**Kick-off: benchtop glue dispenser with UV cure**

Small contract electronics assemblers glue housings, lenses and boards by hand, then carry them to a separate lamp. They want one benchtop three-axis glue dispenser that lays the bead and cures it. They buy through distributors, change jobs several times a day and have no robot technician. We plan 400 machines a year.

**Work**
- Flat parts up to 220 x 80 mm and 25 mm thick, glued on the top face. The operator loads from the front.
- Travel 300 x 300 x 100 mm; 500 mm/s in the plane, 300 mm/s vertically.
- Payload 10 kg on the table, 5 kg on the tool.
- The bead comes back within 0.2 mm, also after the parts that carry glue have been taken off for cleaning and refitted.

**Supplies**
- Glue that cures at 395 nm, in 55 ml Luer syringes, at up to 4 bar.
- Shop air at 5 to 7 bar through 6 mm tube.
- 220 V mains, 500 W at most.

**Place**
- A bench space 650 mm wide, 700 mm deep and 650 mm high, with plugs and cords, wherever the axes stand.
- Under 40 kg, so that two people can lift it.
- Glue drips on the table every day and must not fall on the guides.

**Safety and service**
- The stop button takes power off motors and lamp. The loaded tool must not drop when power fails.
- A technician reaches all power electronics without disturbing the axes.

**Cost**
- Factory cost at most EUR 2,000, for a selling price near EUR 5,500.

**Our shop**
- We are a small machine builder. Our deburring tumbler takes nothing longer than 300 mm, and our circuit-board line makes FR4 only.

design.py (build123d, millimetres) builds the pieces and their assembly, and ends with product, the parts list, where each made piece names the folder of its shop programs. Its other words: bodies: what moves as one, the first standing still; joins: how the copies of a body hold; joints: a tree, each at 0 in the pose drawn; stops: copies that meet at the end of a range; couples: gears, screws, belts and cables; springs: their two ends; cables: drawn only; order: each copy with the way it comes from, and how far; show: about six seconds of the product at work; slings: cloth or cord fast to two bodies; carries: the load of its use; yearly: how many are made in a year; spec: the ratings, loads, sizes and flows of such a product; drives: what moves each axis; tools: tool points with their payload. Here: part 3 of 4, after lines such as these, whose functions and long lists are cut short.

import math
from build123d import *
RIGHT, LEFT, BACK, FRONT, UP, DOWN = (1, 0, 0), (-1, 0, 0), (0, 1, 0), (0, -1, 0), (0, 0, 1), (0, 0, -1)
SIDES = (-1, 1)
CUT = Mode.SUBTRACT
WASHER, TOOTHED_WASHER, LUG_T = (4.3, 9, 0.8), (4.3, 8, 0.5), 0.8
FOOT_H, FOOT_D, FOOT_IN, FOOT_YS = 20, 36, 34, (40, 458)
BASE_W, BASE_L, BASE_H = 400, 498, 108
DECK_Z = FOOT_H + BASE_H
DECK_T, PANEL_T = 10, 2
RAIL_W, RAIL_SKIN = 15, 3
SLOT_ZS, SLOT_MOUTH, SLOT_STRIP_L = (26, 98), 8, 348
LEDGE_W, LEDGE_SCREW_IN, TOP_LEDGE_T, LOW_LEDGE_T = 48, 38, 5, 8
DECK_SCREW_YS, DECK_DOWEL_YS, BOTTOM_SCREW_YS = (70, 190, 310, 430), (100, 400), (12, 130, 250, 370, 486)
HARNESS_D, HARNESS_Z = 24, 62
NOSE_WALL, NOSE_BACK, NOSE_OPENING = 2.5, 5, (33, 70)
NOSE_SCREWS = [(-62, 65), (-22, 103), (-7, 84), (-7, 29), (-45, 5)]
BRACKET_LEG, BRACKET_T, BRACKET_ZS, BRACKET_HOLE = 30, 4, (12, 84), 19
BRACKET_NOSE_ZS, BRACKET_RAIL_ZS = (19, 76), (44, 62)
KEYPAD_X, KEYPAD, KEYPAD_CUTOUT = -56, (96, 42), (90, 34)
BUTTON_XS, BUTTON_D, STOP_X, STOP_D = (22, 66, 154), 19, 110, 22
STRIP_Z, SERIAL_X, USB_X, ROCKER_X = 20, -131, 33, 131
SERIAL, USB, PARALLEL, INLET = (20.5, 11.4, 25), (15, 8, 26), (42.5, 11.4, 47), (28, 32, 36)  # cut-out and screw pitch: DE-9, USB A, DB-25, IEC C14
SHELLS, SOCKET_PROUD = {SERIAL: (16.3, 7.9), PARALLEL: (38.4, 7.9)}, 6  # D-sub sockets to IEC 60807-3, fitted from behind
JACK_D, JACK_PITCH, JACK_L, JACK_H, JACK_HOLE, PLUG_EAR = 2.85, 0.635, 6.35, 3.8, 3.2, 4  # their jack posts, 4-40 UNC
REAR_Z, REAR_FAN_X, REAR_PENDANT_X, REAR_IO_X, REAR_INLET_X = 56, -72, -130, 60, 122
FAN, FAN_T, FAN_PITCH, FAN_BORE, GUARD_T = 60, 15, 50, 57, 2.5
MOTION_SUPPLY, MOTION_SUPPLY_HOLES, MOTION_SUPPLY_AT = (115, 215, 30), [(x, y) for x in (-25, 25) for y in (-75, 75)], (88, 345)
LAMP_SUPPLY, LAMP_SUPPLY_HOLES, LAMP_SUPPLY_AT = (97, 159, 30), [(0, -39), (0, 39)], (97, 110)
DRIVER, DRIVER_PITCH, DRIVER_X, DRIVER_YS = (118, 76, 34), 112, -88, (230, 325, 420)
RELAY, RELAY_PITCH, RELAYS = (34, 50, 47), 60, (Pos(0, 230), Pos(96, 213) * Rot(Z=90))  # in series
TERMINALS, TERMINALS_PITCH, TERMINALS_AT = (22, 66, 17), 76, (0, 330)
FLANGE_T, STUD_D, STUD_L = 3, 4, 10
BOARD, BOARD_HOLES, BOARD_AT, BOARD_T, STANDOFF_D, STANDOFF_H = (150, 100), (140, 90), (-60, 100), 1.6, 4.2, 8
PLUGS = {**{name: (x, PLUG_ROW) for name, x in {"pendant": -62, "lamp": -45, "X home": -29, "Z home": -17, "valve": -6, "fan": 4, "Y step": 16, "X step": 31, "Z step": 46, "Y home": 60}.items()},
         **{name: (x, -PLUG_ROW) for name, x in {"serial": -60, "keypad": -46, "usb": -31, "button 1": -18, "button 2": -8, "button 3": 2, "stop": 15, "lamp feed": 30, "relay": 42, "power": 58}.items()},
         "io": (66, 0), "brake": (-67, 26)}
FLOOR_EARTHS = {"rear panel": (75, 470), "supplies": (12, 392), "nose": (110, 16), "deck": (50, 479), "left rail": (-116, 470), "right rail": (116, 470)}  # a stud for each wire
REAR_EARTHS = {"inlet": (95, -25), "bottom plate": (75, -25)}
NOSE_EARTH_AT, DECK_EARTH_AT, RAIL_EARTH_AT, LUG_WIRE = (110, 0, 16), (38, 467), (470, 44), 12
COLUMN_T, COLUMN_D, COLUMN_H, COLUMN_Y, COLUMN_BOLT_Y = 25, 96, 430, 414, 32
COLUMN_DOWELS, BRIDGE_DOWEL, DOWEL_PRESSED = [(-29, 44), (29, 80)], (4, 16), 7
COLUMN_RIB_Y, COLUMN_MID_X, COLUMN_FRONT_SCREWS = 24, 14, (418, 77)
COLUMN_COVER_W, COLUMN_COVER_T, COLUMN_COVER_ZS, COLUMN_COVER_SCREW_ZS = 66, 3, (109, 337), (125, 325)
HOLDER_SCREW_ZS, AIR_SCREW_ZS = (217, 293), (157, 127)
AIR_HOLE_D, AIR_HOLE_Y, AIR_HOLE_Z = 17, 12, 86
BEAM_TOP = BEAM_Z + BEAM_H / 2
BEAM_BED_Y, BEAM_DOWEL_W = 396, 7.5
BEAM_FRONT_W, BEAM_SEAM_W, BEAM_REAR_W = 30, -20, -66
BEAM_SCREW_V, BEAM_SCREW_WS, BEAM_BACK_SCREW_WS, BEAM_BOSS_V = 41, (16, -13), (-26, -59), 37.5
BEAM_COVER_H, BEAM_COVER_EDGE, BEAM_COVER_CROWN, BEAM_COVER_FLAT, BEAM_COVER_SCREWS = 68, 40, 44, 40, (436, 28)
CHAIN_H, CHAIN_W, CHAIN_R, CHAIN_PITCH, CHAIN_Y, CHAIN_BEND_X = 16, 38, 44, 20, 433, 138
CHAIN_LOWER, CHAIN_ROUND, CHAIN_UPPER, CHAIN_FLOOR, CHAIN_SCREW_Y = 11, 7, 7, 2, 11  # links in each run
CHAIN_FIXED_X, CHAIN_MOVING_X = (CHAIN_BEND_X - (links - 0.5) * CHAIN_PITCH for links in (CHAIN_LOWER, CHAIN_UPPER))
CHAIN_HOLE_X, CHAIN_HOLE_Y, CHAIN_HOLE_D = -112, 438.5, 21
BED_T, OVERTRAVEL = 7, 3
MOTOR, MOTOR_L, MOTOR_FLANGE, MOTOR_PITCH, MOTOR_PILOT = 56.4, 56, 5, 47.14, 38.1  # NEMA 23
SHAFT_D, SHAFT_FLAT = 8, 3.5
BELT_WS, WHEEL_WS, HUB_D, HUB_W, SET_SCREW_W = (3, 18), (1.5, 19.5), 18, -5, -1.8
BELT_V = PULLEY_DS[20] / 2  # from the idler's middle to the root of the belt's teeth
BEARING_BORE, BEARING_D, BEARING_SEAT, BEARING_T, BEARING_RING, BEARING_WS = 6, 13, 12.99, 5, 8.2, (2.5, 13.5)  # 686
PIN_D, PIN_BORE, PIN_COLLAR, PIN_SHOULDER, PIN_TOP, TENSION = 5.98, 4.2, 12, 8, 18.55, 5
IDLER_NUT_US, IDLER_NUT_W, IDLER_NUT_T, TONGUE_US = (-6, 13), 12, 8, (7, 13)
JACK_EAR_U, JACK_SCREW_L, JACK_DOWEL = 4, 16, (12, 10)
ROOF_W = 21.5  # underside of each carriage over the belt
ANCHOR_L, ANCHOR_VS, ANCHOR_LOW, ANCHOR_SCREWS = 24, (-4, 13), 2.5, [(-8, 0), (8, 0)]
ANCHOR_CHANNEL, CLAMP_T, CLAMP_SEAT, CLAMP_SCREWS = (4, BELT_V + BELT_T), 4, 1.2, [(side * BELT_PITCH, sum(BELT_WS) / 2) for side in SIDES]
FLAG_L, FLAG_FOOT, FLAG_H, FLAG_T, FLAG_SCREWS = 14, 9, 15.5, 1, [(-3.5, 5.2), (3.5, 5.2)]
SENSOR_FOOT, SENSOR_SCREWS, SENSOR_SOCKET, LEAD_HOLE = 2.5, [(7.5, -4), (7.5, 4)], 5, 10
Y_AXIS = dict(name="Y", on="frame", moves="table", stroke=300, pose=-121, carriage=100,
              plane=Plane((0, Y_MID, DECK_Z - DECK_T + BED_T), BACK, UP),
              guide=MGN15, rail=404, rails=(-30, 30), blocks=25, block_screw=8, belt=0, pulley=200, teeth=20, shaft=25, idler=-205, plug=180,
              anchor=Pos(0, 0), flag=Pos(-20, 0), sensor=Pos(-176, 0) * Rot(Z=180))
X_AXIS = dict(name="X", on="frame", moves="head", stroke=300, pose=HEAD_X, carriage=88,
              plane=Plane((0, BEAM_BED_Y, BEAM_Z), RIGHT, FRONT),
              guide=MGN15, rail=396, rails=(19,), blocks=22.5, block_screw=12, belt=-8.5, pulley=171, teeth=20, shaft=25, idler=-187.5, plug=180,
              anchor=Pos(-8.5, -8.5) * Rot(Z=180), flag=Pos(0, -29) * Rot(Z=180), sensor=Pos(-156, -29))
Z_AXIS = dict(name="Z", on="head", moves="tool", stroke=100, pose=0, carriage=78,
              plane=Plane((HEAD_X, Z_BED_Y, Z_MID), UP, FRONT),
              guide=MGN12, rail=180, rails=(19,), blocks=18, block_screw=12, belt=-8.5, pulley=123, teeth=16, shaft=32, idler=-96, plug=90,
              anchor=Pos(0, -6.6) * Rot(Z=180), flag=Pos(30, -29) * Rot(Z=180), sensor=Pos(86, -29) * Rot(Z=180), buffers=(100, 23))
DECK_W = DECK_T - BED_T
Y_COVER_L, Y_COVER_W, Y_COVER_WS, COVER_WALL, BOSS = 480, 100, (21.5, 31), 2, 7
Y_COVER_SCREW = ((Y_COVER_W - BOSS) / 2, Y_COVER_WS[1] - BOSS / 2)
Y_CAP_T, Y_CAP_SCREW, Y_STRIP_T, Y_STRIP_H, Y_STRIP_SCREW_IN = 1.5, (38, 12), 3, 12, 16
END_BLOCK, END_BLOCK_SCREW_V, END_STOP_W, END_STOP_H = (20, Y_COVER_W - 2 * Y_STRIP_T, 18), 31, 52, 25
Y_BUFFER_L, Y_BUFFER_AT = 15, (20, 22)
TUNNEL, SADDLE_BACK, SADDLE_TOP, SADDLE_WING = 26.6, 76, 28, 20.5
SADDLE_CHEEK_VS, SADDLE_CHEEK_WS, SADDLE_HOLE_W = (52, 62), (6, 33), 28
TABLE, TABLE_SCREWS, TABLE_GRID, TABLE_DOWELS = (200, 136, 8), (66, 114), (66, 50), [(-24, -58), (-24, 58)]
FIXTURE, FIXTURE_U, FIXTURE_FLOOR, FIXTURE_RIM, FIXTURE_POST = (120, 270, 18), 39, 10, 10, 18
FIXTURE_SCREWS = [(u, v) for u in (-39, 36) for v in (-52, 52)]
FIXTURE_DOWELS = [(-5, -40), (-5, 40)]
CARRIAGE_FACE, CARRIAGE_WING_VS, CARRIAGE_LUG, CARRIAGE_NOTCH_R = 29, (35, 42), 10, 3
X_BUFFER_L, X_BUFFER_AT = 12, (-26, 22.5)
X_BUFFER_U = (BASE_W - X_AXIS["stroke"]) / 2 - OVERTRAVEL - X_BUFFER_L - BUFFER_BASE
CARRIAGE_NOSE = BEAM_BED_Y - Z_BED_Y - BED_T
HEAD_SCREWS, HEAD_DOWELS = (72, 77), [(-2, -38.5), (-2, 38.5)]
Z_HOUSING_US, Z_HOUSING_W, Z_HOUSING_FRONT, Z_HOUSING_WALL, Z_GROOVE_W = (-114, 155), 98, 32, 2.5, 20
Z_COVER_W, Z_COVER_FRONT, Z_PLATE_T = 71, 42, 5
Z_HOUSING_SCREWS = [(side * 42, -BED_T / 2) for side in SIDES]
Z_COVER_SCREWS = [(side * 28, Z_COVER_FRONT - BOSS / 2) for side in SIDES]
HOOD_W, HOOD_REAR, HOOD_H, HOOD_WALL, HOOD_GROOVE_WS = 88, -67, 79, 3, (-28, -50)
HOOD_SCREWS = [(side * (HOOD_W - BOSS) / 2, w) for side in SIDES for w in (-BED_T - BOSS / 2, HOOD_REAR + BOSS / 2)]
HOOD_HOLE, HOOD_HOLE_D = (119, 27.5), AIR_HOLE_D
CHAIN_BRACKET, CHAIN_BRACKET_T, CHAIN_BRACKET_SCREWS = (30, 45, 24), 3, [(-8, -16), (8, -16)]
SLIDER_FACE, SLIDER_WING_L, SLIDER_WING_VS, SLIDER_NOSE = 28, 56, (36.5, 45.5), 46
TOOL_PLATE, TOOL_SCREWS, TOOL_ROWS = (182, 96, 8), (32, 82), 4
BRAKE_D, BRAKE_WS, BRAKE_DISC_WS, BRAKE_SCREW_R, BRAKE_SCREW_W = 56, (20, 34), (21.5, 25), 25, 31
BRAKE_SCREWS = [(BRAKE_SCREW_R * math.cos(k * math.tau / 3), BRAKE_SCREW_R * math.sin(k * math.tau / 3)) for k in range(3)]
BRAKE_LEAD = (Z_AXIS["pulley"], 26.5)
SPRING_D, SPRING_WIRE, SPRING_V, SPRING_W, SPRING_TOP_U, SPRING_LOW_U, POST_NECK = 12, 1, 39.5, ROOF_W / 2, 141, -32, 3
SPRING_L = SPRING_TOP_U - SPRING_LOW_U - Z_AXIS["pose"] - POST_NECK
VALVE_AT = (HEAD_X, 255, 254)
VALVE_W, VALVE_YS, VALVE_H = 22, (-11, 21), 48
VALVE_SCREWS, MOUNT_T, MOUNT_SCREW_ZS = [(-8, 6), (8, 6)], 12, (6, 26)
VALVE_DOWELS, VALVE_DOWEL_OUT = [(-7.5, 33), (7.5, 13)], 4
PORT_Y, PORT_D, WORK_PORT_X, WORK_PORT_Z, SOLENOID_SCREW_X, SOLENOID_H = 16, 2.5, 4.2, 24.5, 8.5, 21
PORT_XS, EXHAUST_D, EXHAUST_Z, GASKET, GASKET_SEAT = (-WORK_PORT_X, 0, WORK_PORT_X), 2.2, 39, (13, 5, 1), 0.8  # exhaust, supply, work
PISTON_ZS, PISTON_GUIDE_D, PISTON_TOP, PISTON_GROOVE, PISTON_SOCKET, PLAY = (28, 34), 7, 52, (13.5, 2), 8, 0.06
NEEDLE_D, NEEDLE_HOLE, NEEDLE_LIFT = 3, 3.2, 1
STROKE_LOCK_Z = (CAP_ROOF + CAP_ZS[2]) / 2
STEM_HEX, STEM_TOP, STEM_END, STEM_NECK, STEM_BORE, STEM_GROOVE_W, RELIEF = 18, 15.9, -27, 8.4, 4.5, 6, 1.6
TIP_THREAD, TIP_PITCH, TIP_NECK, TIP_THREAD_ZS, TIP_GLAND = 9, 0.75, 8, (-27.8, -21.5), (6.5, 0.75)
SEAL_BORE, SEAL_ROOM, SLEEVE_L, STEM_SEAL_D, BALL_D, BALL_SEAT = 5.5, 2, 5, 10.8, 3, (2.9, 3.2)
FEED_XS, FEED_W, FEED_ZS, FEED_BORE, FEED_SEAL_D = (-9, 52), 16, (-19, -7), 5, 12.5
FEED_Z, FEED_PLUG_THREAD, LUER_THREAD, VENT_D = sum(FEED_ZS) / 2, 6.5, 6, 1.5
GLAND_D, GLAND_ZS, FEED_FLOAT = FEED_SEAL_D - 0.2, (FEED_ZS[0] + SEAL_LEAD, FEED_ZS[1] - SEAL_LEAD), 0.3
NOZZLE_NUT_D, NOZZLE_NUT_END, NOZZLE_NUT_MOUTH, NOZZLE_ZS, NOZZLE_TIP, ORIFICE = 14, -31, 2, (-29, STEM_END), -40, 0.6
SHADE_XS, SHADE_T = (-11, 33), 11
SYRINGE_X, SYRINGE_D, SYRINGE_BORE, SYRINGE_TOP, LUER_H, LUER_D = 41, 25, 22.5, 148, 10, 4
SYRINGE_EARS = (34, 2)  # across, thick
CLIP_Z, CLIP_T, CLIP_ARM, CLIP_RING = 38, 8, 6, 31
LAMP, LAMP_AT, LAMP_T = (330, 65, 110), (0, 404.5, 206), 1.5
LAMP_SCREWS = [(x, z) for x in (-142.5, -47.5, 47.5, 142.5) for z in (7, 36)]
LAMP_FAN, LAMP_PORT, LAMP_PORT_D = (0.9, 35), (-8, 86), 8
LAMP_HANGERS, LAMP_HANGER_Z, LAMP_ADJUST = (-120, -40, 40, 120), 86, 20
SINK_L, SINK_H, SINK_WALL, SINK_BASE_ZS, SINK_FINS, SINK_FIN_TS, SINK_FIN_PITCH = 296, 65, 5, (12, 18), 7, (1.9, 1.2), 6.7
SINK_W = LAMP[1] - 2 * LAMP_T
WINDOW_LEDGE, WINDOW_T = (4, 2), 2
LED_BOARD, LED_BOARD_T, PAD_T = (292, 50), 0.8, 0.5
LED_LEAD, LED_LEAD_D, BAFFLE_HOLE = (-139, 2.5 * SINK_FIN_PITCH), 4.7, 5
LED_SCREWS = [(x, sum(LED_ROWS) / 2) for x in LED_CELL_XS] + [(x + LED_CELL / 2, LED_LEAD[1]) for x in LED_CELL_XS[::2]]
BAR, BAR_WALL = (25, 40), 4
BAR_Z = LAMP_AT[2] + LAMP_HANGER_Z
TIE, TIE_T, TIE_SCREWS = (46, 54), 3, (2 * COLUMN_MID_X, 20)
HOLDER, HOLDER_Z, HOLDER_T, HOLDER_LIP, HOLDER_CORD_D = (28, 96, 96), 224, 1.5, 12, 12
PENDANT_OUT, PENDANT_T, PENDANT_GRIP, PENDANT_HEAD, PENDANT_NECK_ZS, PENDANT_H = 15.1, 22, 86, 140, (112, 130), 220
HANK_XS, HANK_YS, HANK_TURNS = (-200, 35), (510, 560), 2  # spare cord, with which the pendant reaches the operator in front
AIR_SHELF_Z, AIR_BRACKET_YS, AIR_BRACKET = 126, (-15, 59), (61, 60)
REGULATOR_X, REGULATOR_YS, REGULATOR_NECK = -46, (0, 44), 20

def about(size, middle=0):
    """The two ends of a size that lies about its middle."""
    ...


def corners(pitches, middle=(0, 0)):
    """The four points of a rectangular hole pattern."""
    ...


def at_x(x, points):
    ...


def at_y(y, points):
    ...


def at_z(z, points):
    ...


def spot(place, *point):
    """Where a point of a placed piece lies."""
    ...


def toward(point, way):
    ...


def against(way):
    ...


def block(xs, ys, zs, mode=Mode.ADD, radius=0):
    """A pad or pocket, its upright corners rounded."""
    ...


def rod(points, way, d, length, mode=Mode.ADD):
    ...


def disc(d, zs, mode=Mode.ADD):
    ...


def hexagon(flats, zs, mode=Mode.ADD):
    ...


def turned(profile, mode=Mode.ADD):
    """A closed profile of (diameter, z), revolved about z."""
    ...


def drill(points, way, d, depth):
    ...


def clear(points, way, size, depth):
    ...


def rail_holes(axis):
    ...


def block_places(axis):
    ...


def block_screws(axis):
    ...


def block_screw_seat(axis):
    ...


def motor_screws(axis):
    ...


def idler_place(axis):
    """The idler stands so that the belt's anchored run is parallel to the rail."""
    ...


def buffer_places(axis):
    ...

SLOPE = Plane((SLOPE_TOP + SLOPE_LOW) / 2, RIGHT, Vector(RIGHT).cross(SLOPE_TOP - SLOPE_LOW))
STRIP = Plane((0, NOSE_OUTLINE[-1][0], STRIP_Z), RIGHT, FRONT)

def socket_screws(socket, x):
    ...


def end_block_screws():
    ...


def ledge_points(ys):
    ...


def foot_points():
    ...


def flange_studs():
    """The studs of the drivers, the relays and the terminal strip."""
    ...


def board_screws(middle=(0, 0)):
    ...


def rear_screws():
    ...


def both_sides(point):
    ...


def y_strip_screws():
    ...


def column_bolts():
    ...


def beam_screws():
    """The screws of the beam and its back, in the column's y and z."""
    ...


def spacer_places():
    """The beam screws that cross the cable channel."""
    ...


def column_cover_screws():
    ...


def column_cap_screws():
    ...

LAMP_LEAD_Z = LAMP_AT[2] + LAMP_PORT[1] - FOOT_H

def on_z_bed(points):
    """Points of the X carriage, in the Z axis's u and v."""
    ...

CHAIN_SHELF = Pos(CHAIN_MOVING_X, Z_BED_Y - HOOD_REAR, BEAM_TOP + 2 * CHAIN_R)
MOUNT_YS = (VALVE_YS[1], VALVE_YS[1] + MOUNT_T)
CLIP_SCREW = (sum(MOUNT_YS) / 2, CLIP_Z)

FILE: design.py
def make_supply(size, holes, thread):
    """An enclosed supply; its terminals lie on the step at its -y end."""
    width, length, height = size
    with BuildPart() as supply:
        block(about(width), about(length), (0, height))
        block(about(width - 4), (-length / 2, 14 - length / 2), (18, height), CUT)
        drill(at_z(0, holes), UP, thread, thread + 1)
    return supply.part


def make_driver():
    length, width, height = DRIVER
    with BuildPart() as driver:
        block(about(length), about(width), (0, FLANGE_T))
        block(about(length - 20), (10 - width / 2, width / 2), (FLANGE_T, height))
        for xs in ((-44, -8), (2, 44)):  # plug-in terminals: motor and power, signals
            block(xs, (-width / 2, 10 - width / 2), (FLANGE_T, 22))
        clear(at_z(0, both_sides((DRIVER_PITCH / 2, 0))), UP, 4, FLANGE_T)
    return driver.part


def make_flanged(size, pitch):
    """The relay or the terminal strip: a body between two screw flanges."""
    with BuildPart() as unit:
        block(about(size[0]), about(size[1]), (0, size[2]), radius=1)
        block(about(size[0] - 6), about(pitch + 10), (0, FLANGE_T), radius=3)
        clear([(0, y, 0) for y in about(pitch)], UP, 4, FLANGE_T)
    return unit.part


def make_earth_lug():
    with BuildPart() as lug:
        disc(8, (0, LUG_T))
        block((0, 14), about(4), (0, LUG_T))
        disc(4.3, (0, LUG_T), CUT)
    return lug.part


def make_grommet(hole, wall, bore):
    with BuildPart() as grommet:
        disc(hole, (-wall, 0))
        disc(hole + 2, (0, 1.5))
        disc(hole + 1.2, (-wall - 1.5, -wall))
        disc(bore or hole - 3, (-wall - 1.5, 1.5 if bore else 0), CUT)
    return grommet.part


def make_lamp_socket():
    """A flat keyed connector on an M8 bush."""
    with BuildPart() as socket:
        block(about(40), about(36), (0, 7), radius=3)
        disc(LAMP_PORT_D, (-8, 0))
        disc(5, (-8, 0), CUT)
    return socket.part


def make_window():
    """Lies on the heat sink's ledges, shut in by the cover's ends and the fans, and slides out for cleaning."""
    with BuildPart() as window:
        block(about(LAMP[0] - 2 * LAMP_T - 2), about(SINK_W - 2 * SINK_WALL - 1.5), (0, WINDOW_T))
    return window.part


def make_pendant():
    """Screen and keys face away from the column."""
    with BuildPart() as pendant:
        with BuildSketch() as outline:
            half = [(PENDANT_GRIP / 2, 0), (PENDANT_GRIP / 2, PENDANT_NECK_ZS[0]), (PENDANT_HEAD / 2, PENDANT_NECK_ZS[1]), (PENDANT_HEAD / 2, PENDANT_H)]
            Polygon(*half, *[(-x, y) for x, y in reversed(half)], align=None)
            fillet(outline.vertices(), 9)
        extrude(amount=PENDANT_T / 2, both=True)
        fillet(pendant.edges().filter_by(Plane.XY), 3)
        block(about(104), (140, 206), (PENDANT_T / 2 - 1, PENDANT_T / 2), CUT, radius=2)
        with BuildSketch(Plane.XY.offset(PENDANT_T / 2)):
            with Locations((0, 68)):
                RectangleRounded(70, 112, 3)
                with GridLocations(13, 13.5, 5, 8):
                    Rectangle(10, 10, mode=CUT)
        extrude(amount=-0.8, mode=CUT)
        block(about(3, PENDANT_HEAD / 2), about(5, 180), about(12), radius=1)  # side key
    return pendant.part


def make_regulator(bowl):
    """Hangs by its threaded neck; the gauge faces -x. bowl: the length of the filter bowl."""
    with BuildPart() as regulator:
        block(about(30), about(30), (-32, 0), radius=4)
        turned([(0, 0), (REGULATOR_NECK, 0), (REGULATOR_NECK, 9), (15, 14), (8, 15), (8, 17), (12, 17), (12, 25), (0, 25)])
        rod([(-15, 0, -16)], LEFT, 27, 12)
        drill([(-27, 0, -16)], RIGHT, 23, 1)
        if bowl:
            turned([(0, -32), (26, -32), (26, -24 - bowl), (8, -32 - bowl), (8, -40 - bowl), (0, -40 - bowl)])
            rod([(0, -15, -16)], FRONT, 12, 14)  # 6 mm push-in inlet
            drill([(0, -29, -16)], BACK, 6, 10)
    return regulator.part


def make_needle():
    with BuildPart() as needle:
        top, seat = PISTON_ZS[0] + PISTON_SOCKET, NOZZLE_ZS[1]
        turned([(0, seat - 1.5), (1, seat - 1.5), (NEEDLE_D, seat - 0.5), (NEEDLE_D, top - 0.3), (NEEDLE_D - 0.3, top), (0, top)])
    return needle.part


def make_nozzle():
    """The needle's seat, with a thin tube that reaches the nest's floor while the shade clears its rim"""
    low, seat = NOZZLE_ZS
    with BuildPart() as nozzle:
        turned([(ORIFICE, NOZZLE_TIP), (1.4, NOZZLE_TIP), (1.4, NOZZLE_NUT_END - 2), (3, NOZZLE_NUT_END), (3, low), (8.1, low), (8.1, seat), (4, seat), (ORIFICE, seat - 2 + ORIFICE / 2)])
    return nozzle.part


def make_solenoid():
    with BuildPart() as solenoid:
        block(about(VALVE_W), about(9), (0, SOLENOID_H), radius=1)
        clear(at_z(0, both_sides((SOLENOID_SCREW_X, 0))), UP, 2, SOLENOID_H)
        block(about(GASKET[0] + 0.8), about(GASKET[1] + 1.5), (0, GASKET_SEAT), CUT, radius=1)
        drill([(x, 0, 0) for x in PORT_XS], UP, PORT_D, 4)
    return solenoid.part


def make_solenoid_gasket():
    with BuildPart() as gasket:
        block(about(GASKET[0]), about(GASKET[1]), (0, GASKET[2]), radius=1)
        drill([(x, 0, 0) for x in PORT_XS], UP, PORT_D, GASKET[2])
    return gasket.part


def make_air_elbow():
    with BuildPart() as elbow:
        disc(5, (0, 4))
        disc(9, (-16, 0))
        rod([(0, 0, -11)], RIGHT, 8.6, 14)
        disc(PORT_D, (-12, 4), CUT)
        drill([(0, 0, -11)], RIGHT, 2, 14)
        drill([(14, 0, -11)], LEFT, 6, 8)
    return elbow.part


def make_feed_plug():
    with BuildPart() as plug:
        disc(6, (-5, 0))
        disc(10, (0, 6))
        hexagon(4, (2, 6), CUT)
    return plug.part


def make_luer_adapter():
    """M5 to female Luer (ISO 80369-7)."""
    with BuildPart() as adapter:
        disc(5, (-3.4, 0))
        hexagon(12, (0, LUER_H - 3))
        disc(8, (0, LUER_H))
        disc(PORT_D, (-3.4, LUER_H), CUT)
        disc(LUER_D, (LUER_H - 7, LUER_H), CUT)
    return adapter.part


def make_bush(hole, wall, bore):
    """Lines a cable's hole; it is pushed in from one side."""
    with BuildPart() as bush:
        disc(hole + 0.3, (0.2 - wall, 0))
        disc(hole + 2, (0, 1))
        disc(bore, (-wall, 1), CUT)
    return bush.part


def make_syringe():
    """z = 0 is the root of its Luer tip."""
    top = SYRINGE_TOP - FEED_ZS[1] - LUER_H
    with BuildPart() as syringe:
        turned([(0, -7), (LUER_D + 0.04, -7), (LUER_D + 0.04, 0), (11, 0), (SYRINGE_D, 5), (SYRINGE_D, top), (0, top)])
        with BuildSketch(Plane.XY.offset(top)):
            Circle(SYRINGE_EARS[0] / 2)
            Rectangle(SYRINGE_EARS[0], SYRINGE_D + 1, mode=Mode.INTERSECT)
        extrude(amount=-SYRINGE_EARS[1])
        turned([(0, -7), (PORT_D, -7), (PORT_D, 1.5), (SYRINGE_BORE, 6.5), (SYRINGE_BORE, top), (0, top)], CUT)
    return syringe.part


def make_syringe_cap():
    """A quarter turn hooks it under the barrel's two ears."""
    across, t = SYRINGE_EARS
    with BuildPart() as cap:
        block(about(across + 5), about(SYRINGE_D + 1), (-2 * t, 9), radius=9)
        chamfer(cap.edges().group_by(Axis.Z)[-1], 2.5)
        disc(across + 0.4, (-t, 0), CUT)
        block(about(SYRINGE_D + 1.6), about(across), (-2 * t, 0), CUT)
        disc(SYRINGE_BORE + 0.04, (-10, 0))
        turned([(0, 9), (14, 9), (7, 20), (0, 20)])
        disc(PORT_D, (-10, 20), CUT)
    return cap.part


# ---------------------------------------------------------------- where each copy stands, in the order of assembly

PLACES, BODIES, JOINS, SCREWS, LUGS = {}, {"frame": []}, [], {}, {}
SCREW_STANDARDS = {"Cap": "ISO4762", "Button": "ISO7380", "Sunk": "ISO10642", "Set": "ISO4026"}
BASE, FLIP, HALF_TURNS = Pos(0, 0, FOOT_H), Rot(X=180), (Rot(Z=0), Rot(Z=180))
COLUMNS = {side: BASE * Pos(side * BASE_W / 2, COLUMN_Y, 0) for side in SIDES}
LEFT_FACE = -BASE_W / 2 - COLUMN_T
REAR = BASE * Location(Plane((0, BASE_L, REAR_Z), RIGHT, FRONT))
VALVE, LAMP_PLACE = Pos(VALVE_AT), Pos(LAMP_AT)


def heading(place, way=UP):
    return [round(v, 6) for v in (place * Pos(way)).position - place.position]


def fit(piece, body, *places, way=None, travel=30, join=None, **words):
    """A step of the order: copies of a piece come in along their own z, or from the given way. join: (piece, how), to its latest copy."""
    names = []
    for place in places:
        PLACES.setdefault(piece, []).append(place)
        names.append(latest(piece))
    BODIES.setdefault(body, []).extend(names)
    if join:
        JOINS.extend([name, latest(join[0]), join[1]] for name in names)
    return {"put": names, **(words or {"from": list(way or heading(places[0])), "travel": travel})}


def latest(piece):
    return f"{piece}-{len(PLACES[piece])}"


def unit(first, *others):
    """The parts of one bought unit go in together."""
    return {**first, "put": [name for step in (first, *others) for name in step["put"]]}


def aside(name, way, travel, steps):
    return [{"group": name, "steps": steps}, {"put": ["@" + name], "from": list(way), "travel": travel}]


def screws(kind, size, length, body, frame, points, way):
    """Screws of the drives and of all that moves go in with medium threadlocker."""
    piece = f"{kind} screw M{size}x{length}"
    SCREWS[piece] = {"bought": f"{SCREW_STANDARDS[kind]} M{size}x{length}", "finish": "zinc steel"}
    return fit(piece, body, *[frame * toward(p, way) for p in points], travel=length + 2)


def bed_of(axis):
    return Location(axis["plane"])


def carriage_of(axis):
    return bed_of(axis) * Pos(axis["pose"], 0, 0)


def drive_steps(axis, carrier, carriage, face, motor="Motor", pulley="Pulley"):
    """Motor, idler, home switch and belt on an axis's bed; the anchor is clamped to the slack belt in the open. Then rails, buffers and carriage."""
    name, on, moves, guide, bed, ride = axis["name"], axis["on"], axis["moves"], axis["guide"], bed_of(axis), carriage_of(axis)
    out, behind = heading(bed), heading(bed, DOWN)
    shaft, pin = bed * Pos(axis["pulley"], axis["belt"], 0), bed * idler_place(axis)
    rotor, idler = f"{name} motor", f"{name} idler"

    def bearing(w, way):
        return unit(fit("Bearing outer ring", idler, pin * Pos(0, 0, w), way=way, join=("Idler", "press")), fit("Bearing inner ring", on, pin * Pos(0, 0, w)))
    return [
        *aside(f"{name} drive", behind, 60, [
            unit(fit(motor, on, shaft * Pos(0, 0, -BED_T) * Rot(Z=axis["plug"])), fit(f"{motor} shaft", rotor, shaft * Pos(0, 0, -BED_T))),
            fit(pulley, rotor, shaft),
            screws("Set", 4, 5, rotor, shaft, [(SHAFT_FLAT + 5, 0, SET_SCREW_W)], RIGHT)]),
        screws("Cap", 4, 10, on, bed, at_z(-BED_T - MOTOR_FLANGE, motor_screws(axis)), DOWN),
        *aside(f"{name} return", out, 50, [
            fit("Idler pin", on, pin),
            *aside(f"{name} roller", out, 25, [
                fit("Idler", idler, pin),
                bearing(BEARING_WS[0], behind),
                fit("Idler spacer", on, pin * Pos(0, 0, BEARING_WS[0] + BEARING_T)),
                bearing(BEARING_WS[1], out)])]),
        fit("Idler nut", on, pin * Pos(0, 0, -BED_T), way=behind),
        screws("Button", 4, 35, on, pin, [(0, 0, PIN_TOP)], UP),
        fit("Dowel 6x12", on, pin * Pos(*JACK_DOWEL, -1) * FLIP, join=(carrier, "press")),
        screws("Set", 4, JACK_SCREW_L, on, pin * Pos(*JACK_DOWEL, -BED_T - IDLER_NUT_T / 2), [(-3 - JACK_SCREW_L, 0, 0)], LEFT),
        fit("Home switch", on, bed * axis["sensor"], travel=50),
        screws("Button", 3, 8, on, bed * axis["sensor"], at_z(SENSOR_FOOT, SENSOR_SCREWS), UP),
        fit(f"{name} belt", on, bed, in_place="threaded"),
        *aside(f"{name} anchor", out, 30, [
            fit("Belt anchor", moves, ride * axis["anchor"]),
            fit("Belt clamp", moves, ride * axis["anchor"], way=behind),
            screws("Set", 3, 8, moves, ride * axis["anchor"], at_y(BELT_V - CLAMP_T + CLAMP_SEAT - 8, CLAMP_SCREWS), FRONT)]),
        fit(f"{name} rail", on, *[bed * Pos(0, v, 0) for v in axis["rails"]], travel=50),
        screws("Cap", 3, 10, on, bed, [(u, v, guide["seat"]) for u in rail_holes(axis) for v in axis["rails"]], UP),
        fit(f"{name} block", moves, *[ride * Pos(u, v, 0) for u, v in block_places(axis)], path=[[-(axis["rail"] / 2 + axis["pose"] + 55) * v for v in heading(bed, RIGHT)], [40 * v for v in out]]),
        *([fit("Buffer", on, *[bed * Pos(u, v, 0) for u, v in buffer_places(axis)], travel=50)] if axis is Z_AXIS else []),
        *aside(f"{name} carriage", out, 60, [
            fit(carriage, moves, ride),
            *([fit("Spring post", moves, ride * Pos(SPRING_LOW_U, SPRING_V, ROOF_W) * FLIP)] if axis is Z_AXIS else []),
            *[fit("X buffer", moves, ride * toward((side * X_BUFFER_U, *X_BUFFER_AT), (side, 0, 0))) for side in SIDES if axis is X_AXIS],
            fit("Home flag", moves, ride * axis["flag"] * Pos(0, 0, ROOF_W), way=behind),
            screws("Button", 3, 4, moves, ride * axis["flag"], at_z(ROOF_W - FLAG_T, FLAG_SCREWS), DOWN)]),
        screws("Cap", 3, axis["block_screw"], moves, ride, at_z(block_screw_seat(axis), block_screws(axis)), UP),
        screws("Sunk", 4, 16, moves, ride * axis["anchor"], at_z(face, ANCHOR_SCREWS), UP)]


def socket_steps(piece, socket, place, wall):
    """A D-sub is held by its two jack posts, any other socket by two screws."""
    ears = at_z(wall, socket_screws(socket, 0))
    return [fit(piece, "frame", place, way=heading(place, DOWN), travel=10),
            fit("Jack post", "frame", *[place * Pos(p) for p in ears], travel=10) if socket in SHELLS else screws("Button", 3, 6, "frame", place, ears, UP)]


def earth_steps(name, place, on_stud=False):
    """One earth wire's lug, on a toothed washer that bites to bare metal: under a lock nut, or under a screw with a second toothed washer."""
    lug = place * Pos(0, 0, TOOTHED_WASHER[2])
    top = lug * Pos(0, 0, LUG_T)
    LUGS[name] = spot(top, LUG_WIRE, 0)
    steps = [fit("Toothed washer", "frame", place), fit("Earth lug", "frame", lug)]
    if on_stud:
        return [*steps, fit("Lock nut M4", "frame", top)]
    return [*steps, fit("Toothed washer", "frame", top), screws("Button", 4, 8, "frame", top, [(0, 0, TOOTHED_WASHER[2])], UP)]


def earth_stud_steps(panel, studs):
    return [step for name, at in studs.items() for step in earth_steps(f"for {name}", panel * Pos(at) * Rot(Z=180), on_stud=True)]


def fan_steps(place, wall):
    return [fit("Fan", "frame", place, way=heading(place, DOWN)),
            fit("Fan guard", "frame", place * Pos(0, 0, wall)),
            fit("Fan screw", "frame", *[place * Pos(*p, wall + GUARD_T) for p in corners((FAN_PITCH, FAN_PITCH))], travel=16)]

def base_steps():
    slope, strip, inside = BASE * Location(SLOPE), BASE * Location(STRIP), BASE_W / 2 - RAIL_W
    keypad, stop, rocker, behind = slope * Pos(KEYPAD_X, 0), slope * Pos(STOP_X, 0), strip * Pos(ROCKER_X, 0), Pos(0, 0, -NOSE_WALL)
    return [
        fit("Deck", "frame", bed_of(Y_AXIS)),
        *drive_steps(Y_AXIS, "Deck", "Saddle", SADDLE_TOP),
        *earth_steps("deck", Location(Plane((*DECK_EARTH_AT, DECK_Z - DECK_T), BACK, DOWN))),
        fit("Dowel 6x12", "frame", *[toward(p, DOWN) for p in at_z(DECK_Z - DECK_T + 6, ledge_points(DECK_DOWEL_YS))], join=("Deck", "press")),
        *[step for side, rail in zip(SIDES, ("Left rail", "Right rail")) for step in (
            fit(rail, "frame", BASE * Pos(side * BASE_W / 2, 0, 0), way=DOWN),
            *earth_steps(rail.lower(), BASE * Location(Plane((side * inside, *RAIL_EARTH_AT), DOWN, (-side, 0, 0)))),
            fit("Slot strip", "frame", *[BASE * Location(Plane((side * BASE_W / 2, SLOT_STRIP_L / 2, z), BACK, (side, 0, 0))) for z in SLOT_ZS], join=(rail, "snap")))],
        fit("Harness bush", "frame", BASE * toward((RAIL_W - BASE_W / 2, COLUMN_Y, HARNESS_Z), RIGHT), join=("Left rail", "press")),
        screws("Cap", 5, 10, "frame", BASE, at_z(BASE_H - DECK_T - TOP_LEDGE_T, ledge_points(DECK_SCREW_YS)), DOWN),
        fit("Foot", "frame", *[BASE * Pos(p) for p in foot_points()], way=DOWN),
        *aside("console", FRONT, 60, [
            fit("Nose", "frame", BASE),
            *socket_steps("Serial socket", SERIAL, strip * Pos(SERIAL_X, 0) * behind, NOSE_WALL),
            *socket_steps("USB socket", USB, strip * Pos(USB_X, 0) * behind, NOSE_WALL),
            fit("Push button", "frame", *[slope * Pos(x, 0) for x in BUTTON_XS], travel=35),
            fit("Button nut", "frame", *[slope * Pos(x, 0) * behind * FLIP for x in BUTTON_XS]),
            unit(fit("Stop switch", "frame", stop, travel=45), fit("Stop knob", "frame", stop)),
            fit("Stop nut", "frame", stop * behind * FLIP, travel=36),
            unit(fit("Keypad", "frame", keypad, join=("Nose", "snap")), fit("Keypad display", "frame", keypad)),
            unit(fit("Mains switch", "frame", rocker, join=("Nose", "snap")), fit("Mains rocker", "frame", rocker)),
            *earth_steps("nose", BASE * Location(Plane(NOSE_EARTH_AT, LEFT, BACK))),
            fit("Nose bracket", "frame", BASE * Pos(-inside, 0, 0), BASE * Pos(inside, 0, 0) * Rot(Z=90), way=BACK),
            screws("Cap", 4, 8, "frame", BASE, [(side * (inside - BRACKET_HOLE), BRACKET_T, z) for side in SIDES for z in BRACKET_NOSE_ZS], BACK)]),
        *[step for side in SIDES for step in (
            screws("Cap", 4, 8, "frame", BASE, [(side * (inside - BRACKET_T), BRACKET_HOLE, z) for z in BRACKET_RAIL_ZS], (-side, 0, 0)),
            fit("Nose cap", "frame", BASE * Location(Plane.YZ.offset(side * (BASE_W + PANEL_T) / 2 - PANEL_T / 2)), way=(side, 0, 0)),
            screws("Button", 3, 8, "frame", BASE, at_x(side * (BASE_W / 2 + PANEL_T), NOSE_SCREWS), (side, 0, 0)))]]


def table_steps():
    bed = bed_of(Y_AXIS)
    table = carriage_of(Y_AXIS) * Pos(0, 0, SADDLE_CHEEK_WS[1])
    fixture = table * Pos(FIXTURE_U, 0, TABLE[2])
    ends = [bed * turn * Pos(Y_COVER_L / 2, 0, 0) for turn in reversed(HALF_TURNS)]
    caps = [bed * turn * Location(Plane.YZ.offset(Y_COVER_L / 2)) for turn in HALF_TURNS]
    strips = [bed * turn * Location(Plane((0, END_BLOCK[1] / 2, DECK_W + Y_STRIP_H / 2), RIGHT, BACK)) for turn in HALF_TURNS]
    return [
        *[step for name, end in zip(("front stop", "rear stop"), ends) for step in aside(name, UP, 30, [
            fit("Y end block", "frame", end),
            fit("Y buffer", "frame", end * toward((-END_BLOCK[0], *Y_BUFFER_AT), LEFT))])],
        screws("Cap", 4, 25, "frame", bed, at_z(DECK_W + END_BLOCK[2], end_block_screws()), UP),
        fit("Y strip", "frame", *strips, way=FRONT, travel=Y_COVER_L + 70),
        *[screws("Sunk", 3, 8, "frame", strip, at_z(Y_STRIP_T, y_strip_screws()), UP) for strip in strips],
        *aside("Y lid", UP, 50, [
            fit("Y cover", "frame", bed),
            *[step for cap in caps for step in (fit("Y cap", "frame", cap), screws("Button", 3, 8, "frame", cap, at_z(Y_CAP_T, both_sides(Y_COVER_SCREW)), UP))]]),
        *[screws("Button", 4, 8, "frame", cap, at_z(Y_CAP_T, both_sides(Y_CAP_SCREW)), UP) for cap in caps],
        fit("Dowel 3x10", "table", *[table * Pos(u, v, -5.5) for u, v in TABLE_DOWELS], join=("Saddle", "press")),
        fit("Table", "table", table),
        screws("Sunk", 4, 16, "table", table, at_z(TABLE[2], corners(TABLE_SCREWS)), UP),
        fit("Dowel 6x12", "table", *[fixture * Pos(u, v, 1 - TABLE[2]) for u, v in FIXTURE_DOWELS], join=("Table", "press")),
        fit("Fixture", "table", fixture),
        screws("Cap", 4, 12, "table", fixture, at_z(FIXTURE_FLOOR - 5, FIXTURE_SCREWS), UP)]


def column_steps(side, piece, plug):
    column, out = COLUMNS[side], (side, 0, 0)
    cover = column * Location(Plane((side * COLUMN_COVER_T, 0, 0), (0, -side, 0), against(out)))
    return [
        fit("Slot nut", "frame", *[column * Location(Plane((0, y, z), BACK, out)) for y, z in column_bolts()], way=BACK, travel=135),
        *aside(piece.lower(), out, 40, [
            fit(piece, "frame", column),
            fit("Column spacer", "frame", *[column * toward((0, y, z), out) for y, z in spacer_places()], way=against(out), join=(piece, "press")),
            fit("Dowel 4x16", "frame", *[column * toward(p, against(out)) for p in at_x(side * (COLUMN_COVER_T + DOWEL_PRESSED), COLUMN_DOWELS)], join=(piece, "press")),
            fit("Column cover", "frame", cover),
            screws("Sunk", 3, 8, "frame", cover, at_z(COLUMN_COVER_T, column_cover_screws()), UP),
            fit(plug, "frame", cover * Pos(0, LAMP_LEAD_Z, COLUMN_COVER_T))]),
        screws("Button", 6, 35, "frame", column, at_x(side * COLUMN_T, column_bolts()), out)]


def bridge_steps():
    """Dowels lead from the deck through rails and columns to the beam, and so set X square to Y."""
    bed = bed_of(X_AXIS)
    caps = [COLUMNS[side] * Pos(0, 0, COLUMN_H) * turn for side, turn in zip((1, -1), HALF_TURNS)]
    return [
        *column_steps(-1, "Left column", "Grommet"),
        *aside("X module", RIGHT, 40, [
            fit("Beam", "frame", bed),
            *drive_steps(X_AXIS, "Beam", "X carriage", CARRIAGE_FACE),
            *[fit("Dowel 4x16", "frame", *[bed * toward((side * (BASE_W / 2 - DOWEL_PRESSED), v, BEAM_DOWEL_W), (side, 0, 0)) for v in about(2 * BEAM_SCREW_V)], join=("Beam", "press")) for side in SIDES]]),
        screws("Button", 4, 35, "frame", COLUMNS[-1], at_x(-COLUMN_T, beam_screws()[:4]), LEFT),
        *column_steps(1, "Right column", "Column plug"),
        screws("Button", 4, 35, "frame", COLUMNS[1], at_x(COLUMN_T, beam_screws()[:4]), RIGHT),
        fit("Beam back", "frame", bed, way=BACK, travel=60),
        *[screws("Button", 4, 35, "frame", COLUMNS[side], at_x(side * COLUMN_T, beam_screws()[4:]), (side, 0, 0)) for side in SIDES],
        fit("Chain bush", "frame", Pos(CHAIN_HOLE_X, CHAIN_HOLE_Y, BEAM_TOP), join=("Beam back", "press")),
        fit("Beam cover", "frame", bed),
        screws("Button", 3, 20, "frame", bed, at_z(BEAM_COVER_CROWN, corners(BEAM_COVER_SCREWS)), UP),
        screws("Button", 3, 5, "frame", bed, at_z(BEAM_FRONT_W, corners(COLUMN_FRONT_SCREWS)), UP),
        fit("Column cap", "frame", *caps),
        *[screws("Button", 3, 8, "frame", cap, at_z(PANEL_T, column_cap_screws()), UP) for cap in caps]]


def lamp_steps():
    lamp, (front, rear) = LAMP_PLACE, about(LAMP[1])
    pad = lamp * Pos(0, 0, SINK_BASE_ZS[0] - PAD_T)
    board = pad * Rot(Y=180)
    ties = [Location(Plane((side * BASE_W / 2, COLUMN_Y + COLUMN_D / 2, BAR_Z), (side, 0, 0), BACK)) for side in SIDES]
    on_bar, on_column = corners(TIE_SCREWS)[:2], corners(TIE_SCREWS)[2:]

    def end(side, point, inset=0):
        return lamp * Location(Plane((side * (LAMP[0] / 2 - inset), *point), UP, (side, 0, 0)))
    return [
        *aside("lamp", BACK, 120, [
            fit("Heat sink", "frame", lamp),
            fit("Thermal pad", "frame", pad, way=RIGHT, travel=LAMP[0]),
            fit("LED board", "frame", board, path=[[0, 0, -1.5], [LAMP[0], 0, 0]]),
            screws("Button", 3, 6, "frame", board, at_z(LED_BOARD_T, LED_SCREWS), UP),
            fit("Window", "frame", lamp * Pos(0, 0, WINDOW_LEDGE[1]), way=RIGHT, travel=LAMP[0], join=("Heat sink", "rests")),
            fit("Lamp back", "frame", lamp, way=BACK, travel=70),
            screws("Button", 3, 6, "frame", lamp, at_y(rear, LAMP_SCREWS), BACK),
            fit("Lamp bar", "frame", Pos(0, COLUMN_Y + (COLUMN_D - BAR[0]) / 2, BAR_Z), way=BACK),
            *aside("duct", FRONT, 70, [
                fit("Lamp baffle", "frame", lamp),
                fit("Baffle bush", "frame", lamp * Pos(*LED_LEAD, SINK_H + LAMP_T), join=("Lamp baffle", "press"))]),
            screws("Button", 4, 8, "frame", lamp, [(x, rear - 2 * LAMP_T, LAMP_HANGER_Z) for x in LAMP_HANGERS], FRONT),
            fit("Lamp tie", "frame", *ties),
            *[screws("Button", 4, 8, "frame", tie, at_z(TIE_T, on_bar), UP) for tie in ties],
            *aside("lamp cover", FRONT, 80, [
                fit("Lamp front", "frame", lamp),
                *[step for side in SIDES for step in fan_steps(end(side, LAMP_FAN, LAMP_T), LAMP_T)],
                fit("Lamp plug", "frame", end(1, LAMP_PORT)),
                fit("Lamp socket", "frame", end(-1, LAMP_PORT)),
                fit("Socket nut", "frame", end(-1, LAMP_PORT, LAMP_T) * FLIP)]),
            screws("Button", 3, 6, "frame", lamp, at_y(front, LAMP_SCREWS), FRONT)]),
        fit("Washer M4", "frame", *[tie * Pos(*p, TIE_T) for tie in ties for p in on_column]),
        *[screws("Button", 4, 8, "frame", tie, at_z(TIE_T + WASHER[2], on_column), UP) for tie in ties]]


SPRING_ENDS = [spot(bed_of(Z_AXIS), u, SPRING_V, SPRING_W) for u in (SPRING_TOP_U - POST_NECK / 2 - SPRING_L, SPRING_TOP_U - POST_NECK / 2)]


def head_steps():
    bed, ride = bed_of(Z_AXIS), carriage_of(Z_AXIS)
    low, top, floor = (bed * Location(Plane.YZ.offset(u)) for u in (Z_HOUSING_US[0] - Z_PLATE_T, Z_HOUSING_US[1], Z_HOUSING_US[1] - HOOD_H - LAMP_T))
    chain_screws, shaft = [(0, y, CHAIN_FLOOR) for y in about(2 * CHAIN_SCREW_Y, CHAIN_Y)], bed * Pos(Z_AXIS["pulley"], Z_AXIS["belt"])
    return [
        fit("Dowel 3x10", "head", *[carriage_of(X_AXIS) * Pos(u, v, CARRIAGE_NOSE - 5.5) for u, v in HEAD_DOWELS], join=("X carriage", "press")),
        fit("Z housing", "head", bed),
        screws("Button", 4, 16, "head", bed, at_z(0, on_z_bed(corners(HEAD_SCREWS))), UP),
        *drive_steps(Z_AXIS, "Z housing", "Z slider", SLIDER_FACE, "Z motor", "Z pulley"),
        fit("Balance spring", "head", Pos(SPRING_ENDS[0]), travel=SPRING_L + 20),
        fit("Spring post", "head", bed * Pos(SPRING_TOP_U, SPRING_V, 0), travel=50),
        fit("Lead bush", "head", bed * Pos(BRAKE_LEAD), travel=50, join=("Z housing", "press")),
        fit("Brake post", "head", *[shaft * Pos(p) for p in BRAKE_SCREWS], travel=50),
        unit(fit("Brake", "head", shaft), fit("Brake disc", "Z motor", shaft)),
        screws("Cap", 3, 16, "head", shaft, at_z(BRAKE_SCREW_W, BRAKE_SCREWS), UP),
        fit("Z end plate", "head", low, way=DOWN),
        screws("Button", 3, 10, "head", low, at_z(0, Z_HOUSING_SCREWS), DOWN),
        fit("Z cover", "head", bed),
        screws("Button", 3, 10, "head", low, at_z(0, Z_COVER_SCREWS), DOWN),
        *aside("hood", BACK, 130, [
            fit("Motor hood", "head", bed),
            fit("Wall bush", "head", bed * toward((*HOOD_HOLE, HOOD_REAR), DOWN), join=("Motor hood", "press")),
            fit("Z top plate", "head", top),
            screws("Button", 3, 10, "head", top, at_z(Z_PLATE_T, HOOD_SCREWS), UP),
            fit("Hood floor", "head", floor, way=DOWN),
            screws("Button", 3, 8, "head", floor, at_z(0, HOOD_SCREWS), DOWN),
            fit("Chain bracket", "head", CHAIN_SHELF, way=BACK),
            screws("Button", 3, 6, "head", CHAIN_SHELF, at_y(CHAIN_BRACKET_T, CHAIN_BRACKET_SCREWS), BACK)]),
        screws("Button", 3, 10, "head", top, at_z(Z_PLATE_T, Z_HOUSING_SCREWS + Z_COVER_SCREWS), UP),
        unit(fit("Drag chain", "frame", Pos(CHAIN_BEND_X, CHAIN_Y, BEAM_TOP + CHAIN_H / 2 + CHAIN_R), way=BACK, travel=60),
             fit("Chain end", "frame", Pos(CHAIN_FIXED_X, CHAIN_Y, BEAM_TOP)),
             fit("Chain end", "head", Pos(CHAIN_MOVING_X, CHAIN_Y, CHAIN_SHELF.position.Z))),
        screws("Button", 3, 6, "frame", Pos(CHAIN_FIXED_X, 0, BEAM_TOP), chain_screws, UP),
        screws("Button", 3, 5, "head", Pos(CHAIN_MOVING_X, 0, CHAIN_SHELF.position.Z), chain_screws, UP),
        fit("Dowel 3x10", "tool", *[ride * Pos(0, v, SLIDER_NOSE - 5.5) for v in about(TOOL_SCREWS[1])], join=("Z slider", "press")),
        fit("Tool plate", "tool", ride * Pos(0, 0, SLIDER_NOSE)),
        screws("Cap", 5, 12, "tool", ride, at_z(SLIDER_NOSE + TOOL_PLATE[2] - 5, corners(TOOL_SCREWS)), UP)]


def valve_steps():
    def up(z):
        return VALVE * Pos(0, 0, z)
    solenoid, shade, feed = VALVE * Pos(0, PORT_Y, VALVE_H), up(FEED_ZS[0] - SHADE_T / 2), VALVE * Pos(SYRINGE_X, 0, FEED_ZS[1])
    return [
        *aside("mount", FRONT, 30, [
            fit("Valve mount", "tool", VALVE),
            fit("Dowel 3x20", "tool", *[VALVE * toward(p, BACK) for p in at_y(MOUNT_YS[0] - VALVE_DOWEL_OUT, VALVE_DOWELS)], join=("Valve mount", "press"))]),
        screws("Cap", 4, 12, "tool", VALVE, [(0, MOUNT_YS[0] + 6, z) for z in MOUNT_SCREW_ZS], FRONT),
        *aside("valve", FRONT, 50, [
            fit("Valve body", "tool", VALVE),
            fit("Ball plug", "tool", VALVE * Pos(WORK_PORT_X, VALVE_YS[1] - 1.7, WORK_PORT_Z), way=BACK, join=("Valve body", "press")),
            fit("Air elbow", "tool", VALVE * Pos(0, PORT_Y, 0), way=DOWN),
            *aside("stem", DOWN, 20, [
                fit("Fluid stem", "tool", VALVE),
                fit("Needle seal", "tool", up(STEM_TOP - SLEEVE_L - 1.5 * SEAL_ROOM)),
                fit("Stem seal", "tool", up(SEAL_ROOM / 2)),
                fit("Guide sleeve", "tool", up(STEM_TOP - SLEEVE_L - SEAL_ROOM)),
                fit("Needle seal", "tool", up(STEM_TOP - SEAL_ROOM / 2))]),
            fit("Feed seal", "tool", up(GLAND_ZS[1] - SEAL_ROOM / 2), way=DOWN),
            *aside("feed", DOWN, 25, [
                fit("Feed bar", "tool", VALVE),
                fit("Feed plug", "tool", VALVE * toward((FEED_XS[1], 0, FEED_Z), RIGHT)),
                fit("Luer adapter", "tool", feed)]),
            fit("Feed seal", "tool", up(GLAND_ZS[0] + SEAL_ROOM / 2), way=DOWN),
            fit("Nozzle seal", "tool", up(STEM_END + TIP_GLAND[1] / 2), way=DOWN),
            *aside("tip", DOWN, 15, [
                fit("Nozzle nut", "tool", VALVE),
                fit("Nozzle", "tool", VALVE)]),
            *aside("plunger", UP, 85, [
                fit("Piston", "needle", VALVE),
                fit("Needle", "needle", VALVE, way=DOWN, join=("Piston", "press")),
                fit("Piston seal", "needle", up(sum(PISTON_ZS) / 2))]),
            fit("Valve spring", "tool", up(PISTON_ZS[1])),
            *aside("adjuster", UP, 30, [
                fit("Valve cap", "tool", VALVE),
                fit("Lock ring", "tool", up(VALVE_H), way=DOWN),
                fit("Stroke screw", "tool", VALVE),
                fit("Stroke lock", "tool", VALVE * toward((-VALVE_W / 2, 0, STROKE_LOCK_Z), LEFT))]),
            fit("Solenoid gasket", "tool", solenoid),
            fit("Solenoid", "tool", solenoid),
            screws("Cap", 2, 25, "tool", solenoid, at_z(SOLENOID_H, both_sides((SOLENOID_SCREW_X, 0))), UP),
            fit("Nozzle shade", "tool", shade, way=DOWN),
            screws("Set", 3, 8, "tool", shade, [(NOZZLE_NUT_D / 2 + 8, 0, 0)], RIGHT)]),
        screws("Cap", 3, 40, "tool", VALVE, at_y(VALVE_YS[0], VALVE_SCREWS), FRONT),
        fit("Syringe clip", "tool", up(CLIP_Z), way=RIGHT, travel=50),
        screws("Cap", 3, 12, "tool", VALVE, [(VALVE_W / 2 + CLIP_ARM, *CLIP_SCREW)], RIGHT),
        fit("Syringe", "tool", feed * Pos(0, 0, LUER_H), travel=55, join=("Luer adapter", "press")),
        fit("Syringe cap", "tool", VALVE * Pos(SYRINGE_X, 0, SYRINGE_TOP), join=("Syringe", "press")) | {"turn": {"at": spot(feed, 0, 0), "axis": UP, "angle": 90}}]


REGULATORS = [Pos(LEFT_FACE + REGULATOR_X, COLUMN_Y + y, AIR_SHELF_Z) for y in REGULATOR_YS]


def service_steps():
    """Air set and pendant."""
    shelf, holder = Pos(LEFT_FACE, COLUMN_Y, AIR_SHELF_Z), Pos(LEFT_FACE, COLUMN_Y, HOLDER_Z)
    return [
        fit("Wall bush", "frame", COLUMNS[-1] * toward((-COLUMN_T, AIR_HOLE_Y, AIR_HOLE_Z), LEFT), join=("Left column", "press")),
        fit("Air bracket", "frame", shelf, way=LEFT),
        screws("Button", 4, 6, "frame", COLUMNS[-1], [(-COLUMN_T - PANEL_T, 0, z) for z in AIR_SCREW_ZS], LEFT),
        fit("Filter regulator", "frame", REGULATORS[0], way=DOWN),
        fit("Glue regulator", "frame", REGULATORS[1], way=DOWN),
        fit("Regulator nut", "frame", *[place * Pos(0, 0, PANEL_T) for place in REGULATORS]),
        fit("Pendant holder", "frame", holder, way=LEFT),
        screws("Button", 4, 6, "frame", COLUMNS[-1], [(-COLUMN_T - HOLDER_T, 0, z) for z in HOLDER_SCREW_ZS], LEFT),
        fit("Pendant", "frame", holder * Location(Plane((-PENDANT_OUT, 0, HOLDER_T), FRONT, LEFT)), way=UP, travel=110, join=("Pendant holder", "rests"))]


def electric_steps():
    floor = BASE * Pos(0, 0, PANEL_T)

    def port(x):
        return REAR * Pos(x, 0) * FLIP
    return [
        *aside("electrics", DOWN, 70, [
            fit("Bottom plate", "frame", BASE),
            fit("Standoff", "frame", *[BASE * Pos(p) for p in board_screws(BOARD_AT)], way=DOWN, join=("Bottom plate", "press")),
            fit("Stud", "frame", *[BASE * Pos(p) for p in (*flange_studs(), *FLOOR_EARTHS.values())], way=DOWN, join=("Bottom plate", "press")),
            fit("Motion supply", "frame", floor * Pos(MOTION_SUPPLY_AT)),
            fit("Lamp supply", "frame", floor * Pos(LAMP_SUPPLY_AT) * Rot(Z=180)),
            screws("Button", 4, 6, "frame", BASE * Pos(MOTION_SUPPLY_AT), at_z(0, MOTION_SUPPLY_HOLES), DOWN),
            screws("Button", 3, 5, "frame", BASE * Pos(LAMP_SUPPLY_AT), at_z(0, LAMP_SUPPLY_HOLES), DOWN),
            fit("Stepper driver", "frame", *[floor * Pos(DRIVER_X, y) for y in DRIVER_YS]),
            fit("Stop relay", "frame", *[floor * place for place in RELAYS]),
            fit("Terminal strip", "frame", floor * Pos(TERMINALS_AT)),
            fit("Nut M4", "frame", *[floor * Pos(*p, FLANGE_T) for p in flange_studs()]),
            fit("Motion board", "frame", BASE * Pos(*BOARD_AT, STANDOFF_H)),
            screws("Button", 3, 6, "frame", BASE, at_z(STANDOFF_H + BOARD_T, board_screws(BOARD_AT)), UP),
            *earth_stud_steps(floor, FLOOR_EARTHS)]),
        screws("Button", 4, 8, "frame", BASE, at_z(0, ledge_points(BOTTOM_SCREW_YS)), DOWN),
        *aside("back wall", BACK, 40, [
            fit("Rear panel", "frame", REAR),
            fit("Stud", "frame", *[REAR * Pos(*p, -PANEL_T) for p in REAR_EARTHS.values()], way=BACK, join=("Rear panel", "press")),
            *earth_stud_steps(REAR, REAR_EARTHS),
            *fan_steps(port(REAR_FAN_X), PANEL_T),
            *socket_steps("Mains inlet", INLET, port(REAR_INLET_X), PANEL_T),
            *socket_steps("IO socket", PARALLEL, port(REAR_IO_X), PANEL_T),
            *socket_steps("Serial socket", SERIAL, port(REAR_PENDANT_X), PANEL_T)]),
        screws("Button", 4, 8, "frame", REAR, at_z(-PANEL_T, rear_screws()), DOWN),
        fit("Pendant plug", "frame", port(REAR_PENDANT_X) * Pos(0, 0, SOCKET_PROUD)),
        fit("Lock screw", "frame", *[port(REAR_PENDANT_X) * Pos(*p, SOCKET_PROUD + PLUG_EAR) for p in socket_screws(SERIAL, 0)])]


ORDER = [*base_steps(), *table_steps(), *bridge_steps(), *head_steps(), *lamp_steps(), *valve_steps(), *service_steps(), *electric_steps()]


# ---------------------------------------------------------------- cables and tubes

def lead(d, finish, *route, bend=3.3):
    """A cable along a route of corners, each rounded to so many diameters; a body's name in the route holds the points after it."""
    body, held = "frame", []
    for item in route:
        if isinstance(item, str):
            body = item
        else:
            held.append((body, Vector(item)))
    ways = [(b - a).normalized() for (_, a), (_, b) in zip(held, held[1:])]
    spans = [(b - a).length * (0.95 if k in (0, len(ways) - 1) else 0.49) for k, ((_, a), (_, b)) in enumerate(zip(held, held[1:]))]
    through = [(*held[0], ways[0])]
    for k, (body, corner) in enumerate(held[1:-1]):
        back = min(max(bend * d * math.tan(math.radians(ways[k].get_angle(ways[k + 1])) / 2), d), spans[k], spans[k + 1])
        through += [(body, corner - ways[k] * back, ways[k]), (body, corner + ways[k + 1] * back, ways[k + 1])]
    through.append((*held[-1], ways[-1]))
    return {"d": d, "finish": finish, "through": [[body, [round(v, 2) for v in point], [round(v, 3) for v in way]] for body, point, way in through]}


def from_board(plug, z):
    """Up from a socket of the motion board to a height."""
    x, y = (a + b for a, b in zip(BOARD_AT, PLUGS[plug]))
    return [(x, y, FOOT_H + STANDOFF_H + BOARD_T), (x, y, z)]


def down_to(terminal, z):
    return [(*terminal[:2], z), terminal]


def hop(start, end, z):
    return [*down_to(start, z)[::-1], *down_to(end, z)]


def earth_wire(stud, lug):
    """Up from a stud of the bottom plate, and over to a lug on an upright wall."""
    return lead(2.5, EARTH, LUGS[lug], *down_to(LUGS[f"for {stud}"], LUGS[lug][2]))


def driver_terminal(axis, x):
    return DRIVER_X + x, DRIVER_YS["YXZ".index(axis)] - DRIVER[1] / 2 + 5, FLOOR + 22


def to_panel(x, depth):
    """Through the nose's open back to a part in its slope."""
    end, behind = (spot(BASE * Location(SLOPE), x, 0, -d) for d in (depth, 52))
    return [(x, 25, behind[2]), behind, end]


def up_column(x, y, z):
    """Through the left rail and round into the column's channel."""
    return [(-160, y - 40, z), (-160, y, z), (x, y, z)]


def through_chain(x, y, z, lane):
    """Along the beam's rear chamber, up through its top, and round the drag chain in this lane."""
    low, corner = BEAM_TOP + CHAIN_H / 2, CHAIN_R / math.cos(math.pi / 12)
    turn = [(CHAIN_BEND_X + corner * math.sin(a), lane, low + CHAIN_R - corner * math.cos(a)) for a in [math.pi * (k + 0.5) / 6 for k in range(6)]]
    return [(CHAIN_HOLE_X + x, y, z), (CHAIN_HOLE_X + x, y, low), (CHAIN_FIXED_X + 10, lane, low), *turn[:3], "head", *turn[3:]]


def over_head(dx=0, dz=0):
    """The bundle that arches over the head to the valve, or a line beside its middle."""
    return [(x + dx, y, z + dz) for x, y, z in ((-10, 385, 566.5), (1, 340, 567), (-11, 286, 566.5))]


def pendant_cord(d):
    """Down from the pendant, round a hank of spare cord on the bench behind the base, and up to its plug."""
    x, (left, right), (near, far) = LEFT_FACE - PENDANT_OUT, HANK_XS, HANK_YS
    corners = [(left, near), (right, near), (right, far), (left, far)]
    hank = [(*corner, d / 2 + d * k / len(corners)) for k, corner in enumerate(corners * HANK_TURNS)]
    return lead(d, LEAD, (x, COLUMN_Y, HOLDER_Z + HOLDER_T), (x, COLUMN_Y, 190), (-262, 486, 165), (-262, near, d / 2), *hank,
                (left, far, PORT_Z), (REAR_PENDANT_X, far, PORT_Z), (REAR_PENDANT_X, BASE_L + SOCKET_PROUD + 26, PORT_Z))


FLOOR, CHAIN_TOP, LEAD, EARTH, TUBE = FOOT_H + PANEL_T, BEAM_TOP + CHAIN_H / 2 + 2 * CHAIN_R, "black rubber", "green plastic", "#e2e0e0 plastic"
SUPPLY_Z, RELAY_Z, STRIP_TOP, PORT_Z, RAIL_HOLE_Z = FLOOR + 18, FLOOR + RELAY[2], FLOOR + TERMINALS[2], FOOT_H + REAR_Z, FOOT_H + HARNESS_Z
